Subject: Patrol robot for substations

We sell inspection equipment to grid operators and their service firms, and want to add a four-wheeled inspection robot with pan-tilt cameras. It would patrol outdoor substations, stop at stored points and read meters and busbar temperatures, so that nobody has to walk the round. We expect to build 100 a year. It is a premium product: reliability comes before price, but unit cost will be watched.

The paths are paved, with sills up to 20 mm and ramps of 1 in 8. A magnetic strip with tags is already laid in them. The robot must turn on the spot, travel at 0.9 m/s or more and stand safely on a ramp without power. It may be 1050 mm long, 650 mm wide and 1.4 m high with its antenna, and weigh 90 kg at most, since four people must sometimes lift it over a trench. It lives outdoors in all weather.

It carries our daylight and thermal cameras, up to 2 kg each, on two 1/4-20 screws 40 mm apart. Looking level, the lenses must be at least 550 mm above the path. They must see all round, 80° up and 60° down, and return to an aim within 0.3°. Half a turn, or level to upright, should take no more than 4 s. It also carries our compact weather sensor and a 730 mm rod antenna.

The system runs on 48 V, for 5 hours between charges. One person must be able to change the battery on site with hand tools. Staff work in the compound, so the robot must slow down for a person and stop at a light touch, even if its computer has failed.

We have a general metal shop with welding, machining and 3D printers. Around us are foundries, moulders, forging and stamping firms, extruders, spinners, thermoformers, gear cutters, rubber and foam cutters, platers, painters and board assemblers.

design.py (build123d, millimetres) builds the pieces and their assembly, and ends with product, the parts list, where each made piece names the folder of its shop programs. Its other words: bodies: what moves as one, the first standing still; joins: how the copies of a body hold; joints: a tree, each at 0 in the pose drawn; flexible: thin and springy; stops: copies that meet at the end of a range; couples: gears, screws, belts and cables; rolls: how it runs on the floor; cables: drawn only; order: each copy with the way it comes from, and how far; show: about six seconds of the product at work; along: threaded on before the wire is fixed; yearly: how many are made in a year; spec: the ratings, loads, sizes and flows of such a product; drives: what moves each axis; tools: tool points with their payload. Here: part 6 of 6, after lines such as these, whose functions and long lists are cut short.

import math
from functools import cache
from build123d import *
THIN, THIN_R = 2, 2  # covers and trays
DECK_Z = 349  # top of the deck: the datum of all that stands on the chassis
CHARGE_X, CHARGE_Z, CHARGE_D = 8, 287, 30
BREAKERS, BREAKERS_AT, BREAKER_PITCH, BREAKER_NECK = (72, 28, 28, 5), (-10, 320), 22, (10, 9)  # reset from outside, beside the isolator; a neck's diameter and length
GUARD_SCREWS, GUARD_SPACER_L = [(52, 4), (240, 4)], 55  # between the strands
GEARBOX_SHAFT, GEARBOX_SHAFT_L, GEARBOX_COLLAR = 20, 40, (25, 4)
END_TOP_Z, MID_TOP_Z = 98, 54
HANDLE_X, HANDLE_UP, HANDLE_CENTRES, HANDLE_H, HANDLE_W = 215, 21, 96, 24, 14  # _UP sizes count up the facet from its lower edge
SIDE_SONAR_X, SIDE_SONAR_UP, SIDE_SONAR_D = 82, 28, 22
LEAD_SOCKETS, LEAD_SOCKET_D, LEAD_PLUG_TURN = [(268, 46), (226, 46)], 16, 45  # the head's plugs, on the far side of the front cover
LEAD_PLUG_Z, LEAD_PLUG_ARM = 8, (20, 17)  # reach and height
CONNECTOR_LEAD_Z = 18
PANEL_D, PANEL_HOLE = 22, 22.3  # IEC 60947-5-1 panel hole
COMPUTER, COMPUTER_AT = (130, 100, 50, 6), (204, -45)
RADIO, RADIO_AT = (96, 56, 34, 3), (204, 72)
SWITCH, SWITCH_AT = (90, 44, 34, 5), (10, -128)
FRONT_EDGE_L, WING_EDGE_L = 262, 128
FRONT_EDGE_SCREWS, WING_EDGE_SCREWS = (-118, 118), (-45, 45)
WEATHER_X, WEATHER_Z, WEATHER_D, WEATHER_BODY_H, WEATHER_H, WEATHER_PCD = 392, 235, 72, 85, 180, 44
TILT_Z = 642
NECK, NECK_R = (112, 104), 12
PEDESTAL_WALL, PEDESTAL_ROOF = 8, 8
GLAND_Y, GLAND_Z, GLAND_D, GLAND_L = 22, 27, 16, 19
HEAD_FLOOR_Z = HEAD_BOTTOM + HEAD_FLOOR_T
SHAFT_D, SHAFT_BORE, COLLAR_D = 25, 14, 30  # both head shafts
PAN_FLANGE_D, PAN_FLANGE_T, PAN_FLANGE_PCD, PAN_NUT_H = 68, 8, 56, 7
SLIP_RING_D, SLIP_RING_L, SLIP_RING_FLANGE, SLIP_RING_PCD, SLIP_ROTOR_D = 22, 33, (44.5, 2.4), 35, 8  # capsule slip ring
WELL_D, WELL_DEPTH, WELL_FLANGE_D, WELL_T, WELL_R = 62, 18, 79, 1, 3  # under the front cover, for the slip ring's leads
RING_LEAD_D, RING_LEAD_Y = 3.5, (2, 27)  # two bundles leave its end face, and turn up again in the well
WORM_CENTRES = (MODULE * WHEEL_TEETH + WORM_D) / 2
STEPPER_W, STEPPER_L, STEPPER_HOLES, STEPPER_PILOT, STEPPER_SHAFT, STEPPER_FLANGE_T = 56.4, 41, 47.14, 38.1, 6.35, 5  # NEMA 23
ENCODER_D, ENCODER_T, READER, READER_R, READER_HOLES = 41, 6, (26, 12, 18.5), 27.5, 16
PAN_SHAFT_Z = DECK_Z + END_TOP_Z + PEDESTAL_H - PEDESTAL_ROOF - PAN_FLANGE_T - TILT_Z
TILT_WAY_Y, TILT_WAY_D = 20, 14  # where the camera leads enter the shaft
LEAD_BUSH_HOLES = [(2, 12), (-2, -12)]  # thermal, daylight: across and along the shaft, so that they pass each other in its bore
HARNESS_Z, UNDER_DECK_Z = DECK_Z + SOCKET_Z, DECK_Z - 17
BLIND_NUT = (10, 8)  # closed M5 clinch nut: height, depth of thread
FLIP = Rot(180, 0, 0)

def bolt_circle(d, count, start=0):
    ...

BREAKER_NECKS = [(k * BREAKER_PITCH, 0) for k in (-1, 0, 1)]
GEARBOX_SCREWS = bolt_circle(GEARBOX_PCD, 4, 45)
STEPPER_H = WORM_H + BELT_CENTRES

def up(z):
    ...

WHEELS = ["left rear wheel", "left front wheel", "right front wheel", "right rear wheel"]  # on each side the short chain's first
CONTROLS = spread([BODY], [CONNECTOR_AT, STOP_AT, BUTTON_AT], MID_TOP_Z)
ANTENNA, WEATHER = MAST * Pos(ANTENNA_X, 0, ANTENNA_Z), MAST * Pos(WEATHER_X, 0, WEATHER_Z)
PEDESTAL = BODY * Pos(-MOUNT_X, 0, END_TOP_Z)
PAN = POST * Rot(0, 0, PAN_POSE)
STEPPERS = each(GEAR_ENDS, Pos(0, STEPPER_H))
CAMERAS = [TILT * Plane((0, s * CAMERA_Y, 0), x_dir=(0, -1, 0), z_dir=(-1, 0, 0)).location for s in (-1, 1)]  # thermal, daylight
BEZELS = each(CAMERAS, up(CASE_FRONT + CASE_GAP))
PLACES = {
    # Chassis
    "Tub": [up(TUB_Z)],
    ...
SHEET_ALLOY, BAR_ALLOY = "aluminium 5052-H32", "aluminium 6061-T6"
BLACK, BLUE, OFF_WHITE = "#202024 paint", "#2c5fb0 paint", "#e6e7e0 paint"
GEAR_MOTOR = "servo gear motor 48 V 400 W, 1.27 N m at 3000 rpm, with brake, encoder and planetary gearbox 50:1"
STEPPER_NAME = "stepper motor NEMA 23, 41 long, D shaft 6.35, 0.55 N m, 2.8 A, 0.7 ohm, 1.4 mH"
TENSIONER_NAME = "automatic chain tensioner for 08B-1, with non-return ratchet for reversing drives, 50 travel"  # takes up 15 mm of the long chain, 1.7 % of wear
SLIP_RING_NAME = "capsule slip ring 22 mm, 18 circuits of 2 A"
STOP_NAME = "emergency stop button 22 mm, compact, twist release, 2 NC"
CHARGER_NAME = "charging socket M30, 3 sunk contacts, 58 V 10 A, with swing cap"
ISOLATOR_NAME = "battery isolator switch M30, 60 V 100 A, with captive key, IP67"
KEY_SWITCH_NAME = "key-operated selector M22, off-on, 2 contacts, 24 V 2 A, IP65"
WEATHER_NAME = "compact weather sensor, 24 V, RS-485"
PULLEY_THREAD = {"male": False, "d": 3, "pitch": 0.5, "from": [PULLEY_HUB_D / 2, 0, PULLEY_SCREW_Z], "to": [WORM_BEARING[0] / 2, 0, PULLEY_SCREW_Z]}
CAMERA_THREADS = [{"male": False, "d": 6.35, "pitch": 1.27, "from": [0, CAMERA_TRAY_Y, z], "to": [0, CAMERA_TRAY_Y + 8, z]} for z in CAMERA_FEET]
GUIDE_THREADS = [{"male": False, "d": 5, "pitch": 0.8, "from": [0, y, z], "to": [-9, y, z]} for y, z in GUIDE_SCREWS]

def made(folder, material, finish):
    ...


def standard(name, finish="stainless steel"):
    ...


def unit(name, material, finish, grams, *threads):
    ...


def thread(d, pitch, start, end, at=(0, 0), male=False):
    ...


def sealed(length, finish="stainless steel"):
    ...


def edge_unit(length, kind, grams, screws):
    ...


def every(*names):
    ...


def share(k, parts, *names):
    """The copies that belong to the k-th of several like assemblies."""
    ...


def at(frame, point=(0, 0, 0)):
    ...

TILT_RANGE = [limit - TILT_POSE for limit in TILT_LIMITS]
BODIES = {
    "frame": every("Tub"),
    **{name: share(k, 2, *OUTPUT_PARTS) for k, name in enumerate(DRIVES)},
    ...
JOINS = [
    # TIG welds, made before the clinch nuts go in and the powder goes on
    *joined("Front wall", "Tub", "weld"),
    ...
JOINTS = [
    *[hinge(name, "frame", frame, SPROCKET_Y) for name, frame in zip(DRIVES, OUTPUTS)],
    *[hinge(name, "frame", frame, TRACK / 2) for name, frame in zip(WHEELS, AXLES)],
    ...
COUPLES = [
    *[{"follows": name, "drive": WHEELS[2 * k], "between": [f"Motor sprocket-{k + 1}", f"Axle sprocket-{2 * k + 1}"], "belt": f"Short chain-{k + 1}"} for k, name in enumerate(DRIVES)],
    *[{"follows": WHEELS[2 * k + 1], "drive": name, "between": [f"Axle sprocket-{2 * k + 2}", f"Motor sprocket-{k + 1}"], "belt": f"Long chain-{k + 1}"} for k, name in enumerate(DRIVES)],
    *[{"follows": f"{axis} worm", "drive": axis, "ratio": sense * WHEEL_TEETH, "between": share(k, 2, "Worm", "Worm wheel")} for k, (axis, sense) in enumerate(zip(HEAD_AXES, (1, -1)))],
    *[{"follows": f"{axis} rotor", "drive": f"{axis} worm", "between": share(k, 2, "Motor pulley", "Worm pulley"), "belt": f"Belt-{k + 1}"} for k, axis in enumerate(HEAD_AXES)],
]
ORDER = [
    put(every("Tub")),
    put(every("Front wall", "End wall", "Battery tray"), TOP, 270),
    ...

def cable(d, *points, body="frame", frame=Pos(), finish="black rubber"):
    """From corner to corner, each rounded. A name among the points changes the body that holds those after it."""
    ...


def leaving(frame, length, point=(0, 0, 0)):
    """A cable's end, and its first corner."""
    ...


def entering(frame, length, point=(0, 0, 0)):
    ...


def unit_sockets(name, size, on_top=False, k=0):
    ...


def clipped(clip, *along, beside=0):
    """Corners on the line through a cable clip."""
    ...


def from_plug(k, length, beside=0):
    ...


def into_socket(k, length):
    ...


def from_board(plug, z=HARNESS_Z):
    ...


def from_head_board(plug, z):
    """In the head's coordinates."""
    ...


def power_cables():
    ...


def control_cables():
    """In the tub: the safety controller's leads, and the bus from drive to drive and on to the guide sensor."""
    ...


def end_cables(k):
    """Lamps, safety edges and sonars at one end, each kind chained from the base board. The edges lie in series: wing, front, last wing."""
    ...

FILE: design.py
def signal_cables():
    computer, radio, switch = unit_sockets("Computer", COMPUTER), unit_sockets("Radio", RADIO), unit_sockets("Network switch", SWITCH)
    return [
        cable(4, *from_board("computer"), at(computer[4])),
        cable(5, *leaving(switch[4], 22), *entering(computer[1], 40)),
        cable(5, *leaving(switch[3], 12), (60, -78, 388), (128, -60, 386), (128, 114, HARNESS_Z), *entering(radio[0], 21)),
        cable(5, *leaving(radio[2], 22), (257, 119, 416), (230, 0, 416), (230, 0, 466), *entering(ANTENNA * up(-18) * FLIP, 14)),
        cable(4, *from_board("stop", 374), at(CONTROLS[1], (-46, 0, -35)), at(CONTROLS[1], (0.5 - PANEL_D / 2, 0, -35))),
        cable(3, *from_board("weather", 372), *entering(CONTROLS[0] * up(-16) * FLIP, 15)),
        cable(6, *from_board("head", 386), (-72, 91, 378), (-85, 124, HARNESS_Z), (-170, 124, 370), *into_socket(1, 24)),
        cable(6, *leaving(switch[1], 18), (-56, -55, 393), (-56, 85, 393), (-92, 110, 379), (-115, 116, 380), (-170, 124, 387), (-215, 134, 380), *into_socket(0, 24)),
    ]


def outside_cables():  # clipped low on the covers, so that the hoods pass over them at every pan and tilt
    clips, (twin,) = PLACES["Cable clip"], PLACES["Lead clip"]
    end, low, high, (near, far) = TILT_Z + PAN_SHAFT_Z - SLIP_RING_L - DECK_Z - END_TOP_Z, 3 - WELL_DEPTH, GLAND_Z, RING_LEAD_Y
    into_head = lambda k: entering(PLACES["Gland"][k] * up(-PEDESTAL_WALL), PEDESTAL_WALL + GLAND_L + 11)
    return [
        cable(5, *leaving(CONTROLS[0] * up(CONNECTOR_LEAD_Z), 21), (-10, 160, 433), *clipped(clips[0], -35), *clipped(clips[1], 28), (315, 134, 456), (340, 96, 464), *clipped(clips[2], -25, 30), *entering(WEATHER * up(9) * FLIP, 80)),
        cable(6, *from_plug(1, 37), *clipped(twin, -32, 36), (-298, 52, 429), *into_head(1)),
        cable(6, *from_plug(0, 20), *clipped(twin, -20, 40, beside=6), (-314, 36, 424), *into_head(0)),
        *[cable(RING_LEAD_D, (0, s * near, end), (0, s * near, low), (0, s * far, low), (0, s * far, high), (PEDESTAL_WALL - NECK[0] / 2, s * GLAND_Y, high), frame=PEDESTAL) for s in (-1, 1)],  # spliced to these two behind the glands
    ]


def head_cables():
    head = lambda d, *points: cable(d, *points, body="pan", frame=PAN)
    in_head = lambda frame, *points: [at(PAN.inverse() * frame, point) for point in points]
    cameras = []
    for k, (plug, s, back) in enumerate((("thermal", -1, 20), ("daylight", 1, -10))):
        slot = in_head(PLACES["Lead bush"][0], *[(*LEAD_BUSH_HOLES[k], z) for z in (18, -13.5)])
        inside = in_head(CAMERAS[k], (s * 43, LEAD_BUSH_HOLES[k][0], 0), (s * 43, 0, -50), (0, 0, -50), (0, 0, back))
        cameras.append(head(4, *from_head_board(plug, -20), (-84, TILT_WAY_Y - 36 * s, 22 + 8 * s), "tilt", *slot, *inside))
    return cameras + [
        head(6, (0, 0, PAN_SHAFT_Z + 10), (0, 0, -23), *from_head_board("supply", -23)[::-1]),
        head(4, *from_head_board("pan motor", -60), (-65, -18, HEAD_FLOOR_Z + STEPPER_H), *in_head(STEPPERS[0], (0, 0, -STEPPER_L - 20), (0, 0, -STEPPER_L))),
        head(4, *from_head_board("tilt motor", WORM_CENTRES), *in_head(STEPPERS[1], (0, 0, -STEPPER_L))),
        head(3, *from_head_board("pan encoder", -60), (-50, 46, -60), (-30, READER_R, -62), (-READER[0] / 2, READER_R, -62)),
        head(3, *from_head_board("tilt encoder", -READER_R), (-60, -62, -READER_R), (-READER[0] / 2, -62, -READER_R)),
    ]


CABLES = power_cables() + control_cables() + end_cables(0) + end_cables(1) + signal_cables() + outside_cables() + head_cables()

product = {
    "name": "Four-wheeled inspection robot with pan-tilt cameras",
    "yearly": 100,
    "pieces": {
        "Tub": made("tub", SHEET_ALLOY, BLACK),
        "Front wall": made("front_wall", SHEET_ALLOY, BLACK),
        "End wall": made("end_wall", SHEET_ALLOY, BLACK),
        "Battery tray": made("battery_tray", SHEET_ALLOY, BLACK),
        "Tub nut": standard("CLINCH M5"),
        "Wall nut": standard("CLINCH M5"),
        "Servo drive nut": standard("CLINCH M5"),
        "Blind nut": unit("self-clinching nut M5 with a closed end", "stainless steel", "stainless steel", 3.5, thread(5, 0.8, -0.9, BLIND_NUT[1])),
        "Floor drain": unit("push-in umbrella drain valve 12 x 3, one-way, silicone", "rubber", "black rubber", 1.2),
        "Hatch gasket": made("hatch_gasket", "foam", "black foam"),
        "Hatch washer": unit("aluminium spacer 5.3 x 15 x 4", "aluminium", "aluminium", 1.7),
        "Hatch": made("hatch", SHEET_ALLOY, BLACK),
        "Hatch nut": standard("CLINCH M5"),
        "Hatch screw": standard("ISO7380 M5x16"),
        "Battery runner": unit("self-adhesive nylon wear strip 12 x 8, 348 long", "PA6", "white plastic", 38),
        "Battery pad": made("battery_pad", "foam", "black foam"),
        "Battery": unit("LiFePO4 slide-in battery pack 48 V 20 Ah with handle, touch-proof socket, 50 A fuse, BMS protection and thermistor", "ABS", "#2d4f8a plastic", 8600),
        "Battery stop": made("battery_stop", SHEET_ALLOY, "aluminium"),
        "Battery stop screw": standard("ISO4762 M5x12"),
        "Battery hook": made("battery_hook", SHEET_ALLOY, BLACK),
        "Battery plug": unit("floating drawer connector, 2 silver-plated contacts of 75 A", "PBT", "black plastic", 45),
        "Battery plug screw": standard("ISO4762 M3x8"),
        "Servo drive": unit("servo drive 48 V, 10 A, 20 A peak, CAN, with switchable terminator, 24 V logic supply, two-channel STO, safely limited speed, direction inhibits and brake output", "aluminium", "black paint", 330),
        "Servo drive screw": standard("ISO7380 M5x8"),
        "Contactor": unit("two-pole dc contactor 48 V 80 A with mirror contact, coil 24 V 4 W with varistor", "PA6", "black plastic", 280),
        "Breaker block": unit("block of three push-to-reset circuit breakers with negative bus, 58 V: main 40 A, branch 7.5 A, charge 10 A with blocking diode", "PA6", "black plastic", 130, *[thread(BREAKER_NECK[0], 1, 0, -BREAKER_NECK[1], at, True) for at in BREAKER_NECKS]),
        "Breaker boot": unit("panel nut M10 x 1 with sealing cap for a push button, IP67", "brass", "black rubber", 5, thread(BREAKER_NECK[0], 1, 0, BREAKER_NECK[1])),
        "Precharge relay": unit("precharge relay 48 V with 22 ohm resistor and 0.3 s contactor delay, coil 24 V", "PA6", "black plastic", 45),
        "Brake chopper": unit("shunt regulator 60 V with 3 ohm 50 W resistor and 50 A bus terminals", "aluminium", "aluminium", 150),
        "Safety controller": unit("safety controller 24 V 3 W, PL d, with test pulses, two 8k2 edge inputs, two pairs of sensor inputs, contactor feedback, CAN and current-limited outputs of 4 A", "PC", "yellow plastic", 160),
        "Floor screw": standard("ISO7380 M5x8"),
        "Guide bracket": made("guide_bracket", SHEET_ALLOY, BLACK),
        "Guide washer": unit("large washer ISO 7093 M5", "stainless steel", "stainless steel", 1.4),
        "Guide bracket screw": standard("ISO7380 M5x12"),
        "Guide sensor": unit("magnetic guide sensor with RFID reader, reads from 10 to 60 mm, 24 V 2 W, CAN, IP67", "PC", "black plastic", 180, *GUIDE_THREADS),
        "Guide screw": standard("ISO7380 M5x10"),
        "Guide grommet": unit("slit sealing grommet 12 x 3, for a 4 mm cable", "rubber", "black rubber", 1),
        "Charging socket": unit(CHARGER_NAME, "zinc", "chrome", 70, thread(CHARGE_D, 1.5, 0, -20, male=True)),
        "Socket cap": unit(CHARGER_NAME, "PA6", "grey plastic", 10),
        "Isolator": unit(ISOLATOR_NAME, "PA6", "black plastic", 85, thread(CHARGE_D, 1.5, 0, -14, male=True)),
        "Isolator key": unit(ISOLATOR_NAME, "PA6", "red plastic", 7),
        "Brake release": unit(KEY_SWITCH_NAME, "PA6", "black plastic", 35, thread(PANEL_D, 1.5, 0, -14, male=True)),
        "Brake release key": unit(KEY_SWITCH_NAME, "zinc", "nickel-plated", 15),
        "Socket nut": unit("panel nut M30 x 1.5", "brass", "nickel-plated", 16, thread(CHARGE_D, 1.5, 0, 5)),
        "Key switch nut": unit("panel nut M22 x 1.5", "brass", "nickel-plated", 6, thread(PANEL_D, 1.5, 0, 4)),
        "Drive rail": made("drive_rail", BAR_ALLOY, "aluminium"),
        "Motor plate": made("motor_plate", BAR_ALLOY, "aluminium"),
        "Motor post": made("motor_post", BAR_ALLOY, "aluminium"),
        "Post washer": unit("hardened clamping washer DIN 6340 M8", "steel", "blackened steel", 11),
        "Post screw": standard("ISO4762 M8x70"),
        "Gearbox": unit(GEAR_MOTOR, "aluminium", "aluminium", 1950, *[thread(6, 1, 0, -12, at) for at in GEARBOX_SCREWS]),
        "Servo motor": unit(GEAR_MOTOR, "aluminium", "black paint", 1700),
        "Gearbox shaft": unit(GEAR_MOTOR, "steel", "ground steel", 250, thread(6, 1, GEARBOX_SHAFT_L, GEARBOX_SHAFT_L - 16)),
        "Gearbox screw": standard("ISO10642 M6x16"),
        "Motor key": unit("parallel key DIN 6885 A 6 x 6 x 28", "steel C45", "steel", 7),
        "Motor spacer": made("motor_spacer", BAR_ALLOY, "aluminium"),
        "Motor sprocket": unit("double sprocket for two 08B-1 chains, 17 teeth, bore 20, keyway 6", "steel C45", "steel", 530),
        "Motor journal": made("motor_journal", "steel C45", "blackened steel"),
        "Motor end screw": standard("ISO4762 M6x30", "blackened steel"),
        "Motor bearing outer": standard("BEARING 6903", "ground steel"),
        "Motor bearing inner": standard("BEARING 6903", "ground steel"),
        "Short chain": unit("roller chain 08B-1, 40 pitches with connecting link", "steel", "grey steel", 350),
        "Long chain": unit("roller chain 08B-1, 70 pitches with connecting link", "steel", "grey steel", 610),
        "Chain tensioner": unit(TENSIONER_NAME, "PA6-GF30", "black plastic", 80),
        "Tensioner shoe": unit(TENSIONER_NAME, "HDPE", "green plastic", 25),
        "Tensioner spacer": unit("aluminium spacer 6.4 x 14 x 20", "aluminium", "aluminium", 6.5),
        "Short tensioner screw": standard("ISO4762 M6x35"),
        "Long tensioner screw": standard("ISO4762 M6x55"),
        "Chain guard": made("chain_guard", SHEET_ALLOY, "aluminium"),
        "Guard spacer": unit("hexagon standoff M5 x 55, male and female", "aluminium", "aluminium", 9, thread(5, 0.8, 0, -8, male=True), thread(5, 0.8, GUARD_SPACER_L, GUARD_SPACER_L - 12)),
        "Guard screw": standard("ISO7380 M5x10"),
        "Bearing housing": made("bearing_housing", BAR_ALLOY, "#1c1c1e anodised"),
        "Housing screw": standard("ISO4762 M8x25", "blackened steel"),
        "Axle bearing outer": standard("BEARING 6205", "ground steel"),  # sealed, 2RS, as are all the ball bearings
        "Axle bearing inner": standard("BEARING 6205", "ground steel"),
        "Bearing spacer": made("bearing_spacer", BAR_ALLOY, "aluminium"),
        "Circlip": {**unit("bore circlip DIN 472 52 x 2", "spring steel", "blackened steel", 8), "flexible": True},
        "Axle seal": unit("rotary shaft seal 32 x 52 x 7, nbr", "rubber", "black rubber", 18),
        "Axle": made("axle", "steel C45", "zinc steel"),
        "Sprocket spacer": made("sprocket_spacer", BAR_ALLOY, "aluminium"),
        "Axle key": unit("parallel key DIN 6885 A 8 x 7 x 20", "steel C45", "steel", 8),
        "Axle sprocket": unit("sprocket 08B-1, 17 teeth, bore 25, keyway 8", "steel C45", "steel", 400),
        "Axle end washer": unit("shaft end washer 10.5 x 34 x 6", "steel", "zinc steel", 38),
        "Axle end screw": standard("ISO4762 M10x25"),
        "Hub key": unit("parallel key DIN 6885 A 6 x 6 x 20", "steel C45", "steel", 5),
        "Hub": made("hub", "aluminium 7075-T6", "#1c1c1e anodised"),
        "Hub washer": standard("ISO7089 M16", "blackened steel"),
        "Hub nut": standard("ISO7040 M16", "#b59a4a zinc steel"),
        "Rim half": made("rim_half", SHEET_ALLOY, "white paint"),
        "Tyre": unit("pneumatic tyre 3.50-6 with inner tube and bent valve, ribbed, 330 x 88, 120 kg", "rubber", "black rubber", 1350),
        "Rim washer": standard("ISO7089 M10", "#b59a4a zinc steel"),
        "Rim bolt": standard("ISO4017 M10x20", "#b59a4a zinc steel"),
        "Rim nut": standard("CLINCH M5", "blackened steel"),
        "Rim screw": standard("ISO4762 M5x20", "blackened steel"),
        "Nose": made("nose", "ASA", "#26262a plastic"),
        "Nose washer": unit("sealing washer 5.2 x 11 x 1, EPDM", "rubber", "black rubber", 0.1),
        "Nose screw": standard("ISO7380 M5x10", "blackened steel"),
        "Lamp": unit("sealed LED lamp 44 mm, 24 V 5 W", "aluminium", "chrome", 55),
        "Nose sonar": unit("sealed ultrasonic safety sensor 22 mm, 24 V 0.7 W, self-testing, with two fail-safe outputs that chain in series", "PBT", "black plastic", 14),
        "Bumper": made("bumper", SHEET_ALLOY, BLACK),
        "Bumper rib": made("bumper_rib", SHEET_ALLOY, BLACK),
        "Bumper bar": made("bumper_bar", SHEET_ALLOY, BLACK),
        "Bumper screw": standard("ISO7380 M5x10", "blackened steel"),
        "Rear bumper screw": standard("ISO7380 M5x8", "blackened steel"),
        "Bumper grommet": unit("rubber grommet 12 x 8 x 3", "rubber", "black rubber", 1),
        "Bar grommet": unit("rubber grommet 12 x 8 x 3", "rubber", "black rubber", 1),
        "Front edge": edge_unit(FRONT_EDGE_L, "through type with two leads and no resistor", 150, FRONT_EDGE_SCREWS),
        "Wing edge": edge_unit(WING_EDGE_L, "through type with two leads and no resistor", 75, WING_EDGE_SCREWS),
        "Last wing edge": edge_unit(WING_EDGE_L, "end type with one lead and the 8k2 resistor", 75, WING_EDGE_SCREWS),
        "Edge screw": standard("ISO7380 M3x8", "blackened steel"),
        "Deck": made("deck", SHEET_ALLOY, BLACK),
        "Cover lug": made("cover_lug", SHEET_ALLOY, BLACK),
        "Deck nut": standard("CLINCH M5"),
        "Deck gasket": made("deck_gasket", "foam", "black foam"),
        "Deck washer": unit("aluminium spacer 5.3 x 10 x 2", "aluminium", "aluminium", 0.3),
        "Deck screw": standard("ISO7380 M5x12", "blackened steel"),
        "Deck edging": unit("edge trim for 3 mm sheet, EPDM, 280 long", "rubber", "black rubber", 3.5),
        "Cleat": made("cleat", "aluminium 6063-T6", "aluminium"),
        "Cleat screw": standard("ISO7380 M4x10", "blackened steel"),
        "Computer": unit("fanless industrial computer with inertial unit, 12 V 25 W", "aluminium", "dark grey paint", 900),
        "Radio": unit("wireless bridge 5 GHz, powered over Ethernet, 6 W", "aluminium", "grey paint", 190),
        "Network switch": unit("Ethernet switch with PoE, 4 ports, 12 V 3 W", "aluminium", "dark grey paint", 150),
        "Converter 24 V": unit("dc converter 48 V to 24 V, 200 W", "aluminium", "aluminium", 300),
        "Converter 12 V": unit("dc converter 48 V to 12 V, 100 W", "aluminium", "aluminium", 280),
        "Unit screw": standard("ISO7380 M5x8"),
        "Base board": made("base_board", "FR4", "green plastic"),
        "Base board spacer": unit("spacer sleeve 3.2 x 6 x 8", "PA6", "white plastic", 0.2),
        "Base board screw": standard("ISO4762 M3x14"),
        "Cover gasket": made("cover_gasket", "foam", "black foam"),
        "Saddle": made("saddle", SHEET_ALLOY, BLACK),
        "Saddle screw": standard("ISO7380 M5x10"),
        "Saddle edging": unit("edge trim for 3 mm sheet, EPDM, 180 long", "rubber", "black rubber", 2),
        "Mount nut": standard("CLINCH M6"),
        "Mount spacer": unit("aluminium spacer 7.4 x 22 x 3", "aluminium", "aluminium", 2.7),
        "Top spacer": unit("aluminium spacer 4.3 x 10 x 3", "aluminium", "aluminium", 0.5),
        "Cover nut": standard("CLINCH M6"),
        "Middle seal": made("middle_seal", "foam", "black foam"),
        "Saddle seal": made("saddle_seal", "foam", "black foam"),
        "Front cover": made("front_cover", SHEET_ALLOY, BLUE),
        "Rear cover": made("rear_cover", SHEET_ALLOY, BLUE),
        "Middle cover": made("middle_cover", SHEET_ALLOY, BLUE),
        "Cover washer": unit("large washer ISO 7093 M6", "steel", "blackened steel", 3),
        "Cover bolt": standard("ISO7380 M6x12", "blackened steel"),
        "Cover screw": sealed(8, BLUE),
        "Top screw": sealed(10, "blackened steel"),
        "Lug screw": sealed(8),
        "Row screw": sealed(8, "blackened steel"),
        "Handle": unit("bow handle, 96 centres, M5", "zinc", "chrome", 85, *[thread(5, 0.8, 0, 8, (s * HANDLE_CENTRES / 2, 0)) for s in (-1, 1)]),
        "Handle plate": made("handle_plate", SHEET_ALLOY, "aluminium"),
        "Handle screw": standard("ISO7380 M5x12"),
        "Sonar cup": made("sonar_cup", "ASA", "#2c5fb0 plastic"),
        "End sonar": unit("sealed ultrasonic sensor 22 mm, 24 V, RS-485", "PBT", "black plastic", 14),
        "Cover vent": unit("push-in membrane vent 6 x 2, IP67", "rubber", "black rubber", 0.5),
        "Ring well": made("ring_well", SHEET_ALLOY, "aluminium"),
        "Lead socket": unit("M12 panel socket, 8 pins of 2 A, keyed to its own plug, rear-mounted, IP67", "brass", "nickel-plated", 14, thread(LEAD_SOCKET_D, 1.5, 0, LEAD_PLUG_Z, male=True), thread(12, 1, LEAD_PLUG_Z, LEAD_PLUG_Z + 7, male=True)),
        "Lead socket nut": unit("panel nut M16 x 1.5", "brass", "nickel-plated", 4, thread(LEAD_SOCKET_D, 1.5, 0, 4)),
        "Lead plug": unit("M12 angled plug, 8 pins of 2 A, keyed, IP67", "PA6", "black plastic", 12, thread(12, 1, 0, 8)),
        "Lead clip": unit("rubber-lined cable clamp for two 6 mm cables, M5", "steel", "blackened steel", 7),
        "Clip nut": standard("CLINCH M5"),
        "Antenna grommet": unit("slit sealing grommet 20 x 2, for a 5 mm cable", "rubber", "black rubber", 2),
        "Side sonar": unit("ultrasonic sensor M22, 24 V, RS-485", "PBT", "dark grey plastic", 18, thread(SIDE_SONAR_D, 1.5, -THIN, 11, male=True)),
        "Sonar nut": unit("sensor nut M22 x 1.5", "PA6", "black plastic", 5, thread(SIDE_SONAR_D, 1.5, 0, 9)),
        "Deck connector": unit("circular connector M22, 12 pins, with its keyed plug", "zinc", "nickel-plated", 60, thread(PANEL_D, 1.5, 0, -16, male=True)),
        "Stop button": unit(STOP_NAME, "PA6", "black plastic", 40, thread(PANEL_D, 1.5, 0, -14, male=True)),
        "Stop mushroom": unit(STOP_NAME, "PA6", "red plastic", 9),
        "Start button": unit("latching power button 22 mm with guard ring, 58 V 10 A", "stainless steel", "stainless steel", 70, thread(PANEL_D, 1.5, 0, -14, male=True)),

        "Panel nut": unit("panel nut M22 x 1.5", "brass", "nickel-plated", 6, thread(PANEL_D, 1.5, 0, 4)),
        "Mast foot": made("mast_foot", SHEET_ALLOY, BLACK),
        "Mast side": made("mast_side", SHEET_ALLOY, BLACK),
        "Mast back": made("mast_back", SHEET_ALLOY, BLACK),
        "Mast bolt": standard("ISO4762 M6x20"),
        "Antenna bracket": made("antenna_bracket", SHEET_ALLOY, "aluminium"),
        "Antenna stay": made("antenna_stay", SHEET_ALLOY, BLACK),
        "Stay grommet": unit("rubber grommet 25 x 20 x 3", "rubber", "black rubber", 2),
        "Sensor bracket": made("sensor_bracket", SHEET_ALLOY, BLACK),
        "Bracket screw": standard("ISO7380 M5x8"),
        "Mast washer": unit("large washer ISO 7093 M5", "steel", "blackened steel", 1.4),
        "Stay screw": standard("ISO7380 M5x10", "blackened steel"),
        "Sensor bracket screw": standard("ISO7380 M5x12", "blackened steel"),
        "Cable clip": unit("rubber-lined cable clamp DIN 3016, for a 5 mm cable, M5", "steel", "zinc steel", 6),
        "Clip screw": standard("ISO7380 M5x8"),
        "Antenna": unit("glass-fibre rod antenna 5 GHz, 730 long, N bulkhead", "glass-fibre", "white plastic", 260, thread(16, 1, 0, -18, male=True)),
        "Antenna nut": unit("N bulkhead nut", "brass", "nickel-plated", 4, thread(16, 1, 0, 4)),
        "Weather sensor": unit(WEATHER_NAME, "ASA", "white plastic", 260, *[thread(5, 0.8, 0, 9, at) for at in bolt_circle(WEATHER_PCD, 3, 60)], thread(GLAND_D, 1.5, 0, 9)),
        "Wind head": unit(WEATHER_NAME, "ASA", "black plastic", 120),
        "Sensor gland": unit("cable gland M16 x 1.5, IP68", "PA6", "light grey plastic", 8, thread(GLAND_D, 1.5, 0, -8, male=True)),
        "Sensor screw": standard("ISO7380 M5x12"),
        "Pedestal": made("pedestal", BAR_ALLOY, OFF_WHITE),
        "Pedestal foot": made("pedestal_foot", BAR_ALLOY, OFF_WHITE),
        "Pedestal bolt": standard("ISO10642 M6x25", OFF_WHITE),
        "Pedestal screw": standard("ISO10642 M6x16", OFF_WHITE),
        "Gland": unit("cable gland M16 x 1.5, IP68", "PA6", "light grey plastic", 8, thread(GLAND_D, 1.5, 0, -8, male=True)),
        "Pan shaft": made("pan_shaft", "stainless steel 303", "stainless steel"),
        "Pan shaft screw": standard("ISO4762 M5x16"),
        "Slip ring": unit(SLIP_RING_NAME, "PC", "black plastic", 30),
        "Slip rotor": unit(SLIP_RING_NAME, "PC", "black plastic", 8),
        "Slip ring screw": standard("ISO4762 M3x8"),
        "Pan housing": made("pan_housing", BAR_ALLOY, OFF_WHITE),
        "Pan housing screw": standard("ISO4762 M5x20"),
        "Pan seal": unit("rotary shaft seal 30 x 47 x 7, nbr", "rubber", "black rubber", 14),
        "Pan bearing cone": unit("tapered roller bearing 32005 X, cone and cup", "bearing steel", "ground steel", 72),
        "Pan bearing cup": unit("tapered roller bearing 32005 X, cone and cup", "bearing steel", "ground steel", 42),
        "Pan nut": unit("self-locking bearing nut KM5, M25 x 1.5", "steel", "blackened steel", 30, thread(SHAFT_D, 1.5, 0, PAN_NUT_H)),
        "Head floor": made("head_floor", BAR_ALLOY, OFF_WHITE),
        "Pan bridge": made("pan_bridge", SHEET_ALLOY, "aluminium"),
        "Bridge grommet": unit("rubber grommet 14 x 9.6 x 3", "rubber", "black rubber", 1),
        "Bridge spacer": unit("aluminium spacer 4.3 x 10 x 60", "aluminium", "aluminium", 10),
        "Bridge screw": standard("ISO4762 M4x70"),
        "Lead tube": made("lead_tube", BAR_ALLOY, "aluminium"),
        "Head board": made("head_board", "FR4", "green plastic"),
        "Head board spacer": unit("spacer sleeve 3.2 x 6 x 8", "PA6", "white plastic", 0.2),
        "Head board screw": standard("ISO4762 M3x14"),
        "Worm wheel": unit("throated worm wheel, module 1.5, 60 teeth, for a single-start worm of 18, CuSn12, bore 25, keyway 6", "phosphor bronze", "bronze", 490),  # the mesh is packed with synthetic worm gear grease
        "Wheel key": unit("parallel key DIN 6885 A 6 x 6 x 14", "steel C45", "steel", 4),
        "Encoder ring": unit("magnetic ring for an absolute encoder, 41 x 25 x 6", "stainless steel", "dark grey steel", 32),
        "Encoder reader": unit("absolute magnetic encoder read head, 17 bit, 5 V", "aluminium", "black paint", 14),
        "Reader spacer": unit("aluminium spacer 3.2 x 8 x 2", "aluminium", "aluminium", 0.2),
        "Reader screw": standard("ISO4762 M3x20"),
        "Worm carrier": made("worm_carrier", BAR_ALLOY, "aluminium"),
        "Carrier screw": standard("ISO4762 M4x14"),
        "Carrier dowel": standard("ISO2338 4x16"),
        "Worm shim": unit("shim ring 16 x 22 x 0.5, steel, DIN 988", "steel", "steel", 0.7),
        "Worm": made("worm", "case-hardening steel 16MnCr5", "polished steel"),
        "Worm bearing outer": standard("BEARING 608", "ground steel"),
        "Worm bearing inner": standard("BEARING 608", "ground steel"),
        "Stepper plate": made("stepper_plate", BAR_ALLOY, "aluminium"),
        "Stepper plate screw": standard("ISO4762 M4x12"),
        "Stepper": unit(STEPPER_NAME, "steel", "black paint", 460),
        "Stepper shaft": unit(STEPPER_NAME, "stainless steel", "ground steel", 8),
        "Stepper screw": standard("ISO4762 M4x10"),
        "Motor pulley": unit("timing pulley GT2, 30 teeth, 6 mm belt, bore 6.35", "aluminium", "aluminium", 10, PULLEY_THREAD),
        "Worm pulley": unit("timing pulley GT2, 40 teeth, 6 mm belt, bore 8, small hub", "aluminium", "aluminium", 14, PULLEY_THREAD),
        "Motor pulley screw": standard("ISO4026 M3x5"),
        "Worm pulley screw": standard("ISO4026 M3x5"),
        "Belt": unit("timing belt GT2, 6 wide, endless, 170 long", "rubber", "black rubber", 2),
        "Head side": made("head_side", BAR_ALLOY, OFF_WHITE),
        "Side screw": standard("ISO7380 M5x20"),
        "Side dowel": standard("ISO2338 4x16"),
        "Tie rod": made("tie_rod", BAR_ALLOY, "aluminium"),
        "Tie rod screw": standard("ISO7380 M5x25"),
        "Head shell": made("head_shell", SHEET_ALLOY, OFF_WHITE),
        "Shell tape": unit("self-adhesive foam tape 9 x 2, closed-cell EPDM", "foam", "black foam", 1.5),
        "Shell screw": standard("ISO7380 M4x8"),
        "Shell strap": made("shell_strap", SHEET_ALLOY, "aluminium"),
        "Shell gasket": made("shell_gasket", "rubber EPDM", "#dcdcd4 rubber"),
        "Shell strap screw": standard("ISO7380 M3x8", OFF_WHITE),
        "Tilt bearing outer": standard("BEARING 6805", "ground steel"),
        "Tilt bearing inner": standard("BEARING 6805", "ground steel"),
        "Tilt seal": unit("rotary shaft seal 25 x 35 x 7, nbr", "rubber", "black rubber", 7),
        "Tilt shaft": made("tilt_shaft", "stainless steel 303", "stainless steel"),
        "Lead bush": made("lead_bush", "rubber EPDM", "black rubber"),
        "Tilt spacer": made("tilt_spacer", BAR_ALLOY, "aluminium"),
        "Flange key": unit("parallel key DIN 6885 A 6 x 6 x 14", "steel C45", "steel", 4),
        "Tilt flange": made("tilt_flange", BAR_ALLOY, OFF_WHITE),
        "O-ring": standard("ORING 25x2", "black rubber"),
        "Flange set screw": standard("ISO4026 M5x16"),
        "Cross screw": standard("ISO4762 M5x20"),
        "Tilt stop pin": standard("ISO2338 5x18"),
        "Flange screw": standard("ISO4762 M5x14"),
        "Left camera housing": made("left_camera_housing", "aluminium 6063-T6", OFF_WHITE),
        "Right camera housing": made("right_camera_housing", "aluminium 6063-T6", OFF_WHITE),
        "Housing gasket": made("housing_gasket", "rubber EPDM", "#dcdcd4 rubber"),
        "Bezel": made("bezel", BAR_ALLOY, OFF_WHITE),
        "Bezel screw": standard("ISO4762 M3x20"),
        "Rear cap": made("rear_cap", BAR_ALLOY, OFF_WHITE),
        "Cap screw": standard("ISO4762 M3x14"),
        "Camera tray": made("camera_tray", SHEET_ALLOY, "aluminium"),
        "Tray screw": standard("ISO4762 M4x12"),
        "Thermal camera": unit("thermal camera 640 x 480, 25 mm lens, 12 V 4 W, Ethernet", "aluminium", "black paint", 420, *CAMERA_THREADS),
        "Daylight camera": unit("zoom camera 1080p, 30 x, 12 V 6 W, Ethernet", "aluminium", "black paint", 480, *CAMERA_THREADS),
        "Camera screw": unit("camera screw 1/4-20 x 12", "stainless steel", "stainless steel", 5, thread(6.35, 1.27, 0, -12, male=True)),
        "Window ring": made("window_ring", BAR_ALLOY, "#1c1c1e anodised"),
        "Germanium window": unit("germanium window 46 x 3, coated", "germanium", "#7f8aa6 glass", 27),  # polished and coated; it passes only infrared
        "Glass window": unit("optical glass window 88 x 3", "glass", "clear", 45),
    },
    "bodies": BODIES,
    "joins": JOINS,
    "joints": JOINTS,
    "stops": [{"joint": "stop", "at": 5, "between": every("Stop mushroom", "Stop button")}, *[{"joint": "tilt", "at": end, "between": ["Tilt stop pin-1", "Head side-1"]} for end in TILT_RANGE]],
    "couples": COUPLES,
    "rolls": {"along": [-1, 0, 0], "wheels": [[name, f"Tyre-{k + 1}"] for k, name in enumerate(WHEELS)]},
    "drives": [
        *[{"joint": name, "by": share(k, 2, "Gearbox", "Gearbox shaft"), "rated": 54, "peak": 110, "speed": 360, "brake": True} for k, name in enumerate(WHEELS[::2])],
        {"joint": "pan", "by": share(0, 2, "Stepper", "Stepper shaft"), "rated": 9, "peak": 20, "speed": 60},
        {"joint": "tilt", "by": share(1, 2, "Stepper", "Stepper shaft"), "rated": 12, "peak": 20, "speed": 30},
    ],
    "tools": [{"on": f"Bezel-{k + 1}", "at": at(frame), "payload_kg": 2} for k, frame in enumerate(BEZELS)],
    # 48 V, 20 A (40 A peak), 6 mm2: battery with its 50 A fuse > plug > isolator > 40 A breaker > contactor, with the precharge relay across it > brake chopper > a pair to each servo drive.
    # The front drive runs the right motor and the rear drive the left one, with their brakes; each encoder has a lead of its own.
    # 48 V, 4 A: 7.5 A breaker > start button > both converters. The charging socket feeds the battery through a 10 A breaker and a diode, so its lead is dead without a charger.
    # 24 V, 5.8 A at most: converter > base board, with a fuse for each lead: safety controller 5 A; the drives' logic, their brakes and the guide sensor (all on CAN) 1.5 A; lamps 750 mA at each end;
    # each nose's sonars, each chain of upper sonars (RS-485) and the weather sensor 250 mA. The converter's 8.3 A and 1900 uF blow any of the small ones in milliseconds.
    # CAN is terminated on the base board and in the front drive; the rear drive's terminator is off. RS-485 is terminated and biased on the base board only.
    # Stop: both contacts of the stop button go to the safety controller, which takes off both STO channels, the contactor and the head's motor rail; the brakes fall in.
    # It reads the contactor's mirror contact back, and starts again only on a reset. Cameras, computer and radio stay on.
    # Each end's three safety edges lie in series on one input, with one 8k2 resistor in the last. A pressed edge or a broken lead brakes the robot and bars travel toward that end only, so it backs off.
    # Each nose's four sonars look along the road from just over the edges, and go to two safety inputs. With anything within 0.8 m, or if one fails, the drives' safely limited speed holds 0.15 m/s:
    # from 1.04 m/s that takes 0.12 s and 3 m/s2, or 0.3 m. A touch then uses 7 of an edge's 11 mm, with 20 ms and the same braking, half of what lifts a wheel.
    # The brake release key lifts the brakes, with STO off, for pushing.
    # 12 V, 3 A: converter > computer and Ethernet switch; the switch powers the radio.
    # Head, motor rail, 2.5 A on a 3.5 A fuse, two pins and two rings: base board > plug > slip ring > head board > two stepper drivers (2.8 A peak a phase, 2.8 A rms for seconds of peak torque).
    # Belt and worm make 80:1, so the pan's 60 deg/s are 800 rpm: 10.7 kHz in quarter steps from a timer, and 12 V of back EMF on the 24 V rail; its 9 N m ask 0.24 N m of the motor.
    # Head, camera rail, 0.6 A on a 1 A fuse, one pin and ring: two cameras (12 V), two encoder readers (5 V). Three rings are the return and two RS-485.
    # Each camera has a 100 Mbit link of its own to the switch, through the head's other plug and eight rings.
    # Up to 10 A plus and minus run in one cable, and the plugs inside are left off the cables' ends
    "cables": CABLES,
    "order": [step for steps in ORDER for step in steps],
    "show": [
        {"move": {"roll": 600}, "seconds": 2},
        {"move": {"pan": -38, "tilt": -37}, "seconds": 1.2},
        {"move": {"pan": -130, "tilt": 45}, "seconds": 1.6},
        {"move": {"pan": 50, "tilt": -60}, "seconds": 2},
        {"move": {"pan": 0, "tilt": 0, "roll": 0}, "seconds": 1.6},
    ],
    "spec": {"grams": 70000, "volts": 48, "run_hours": 5},
}
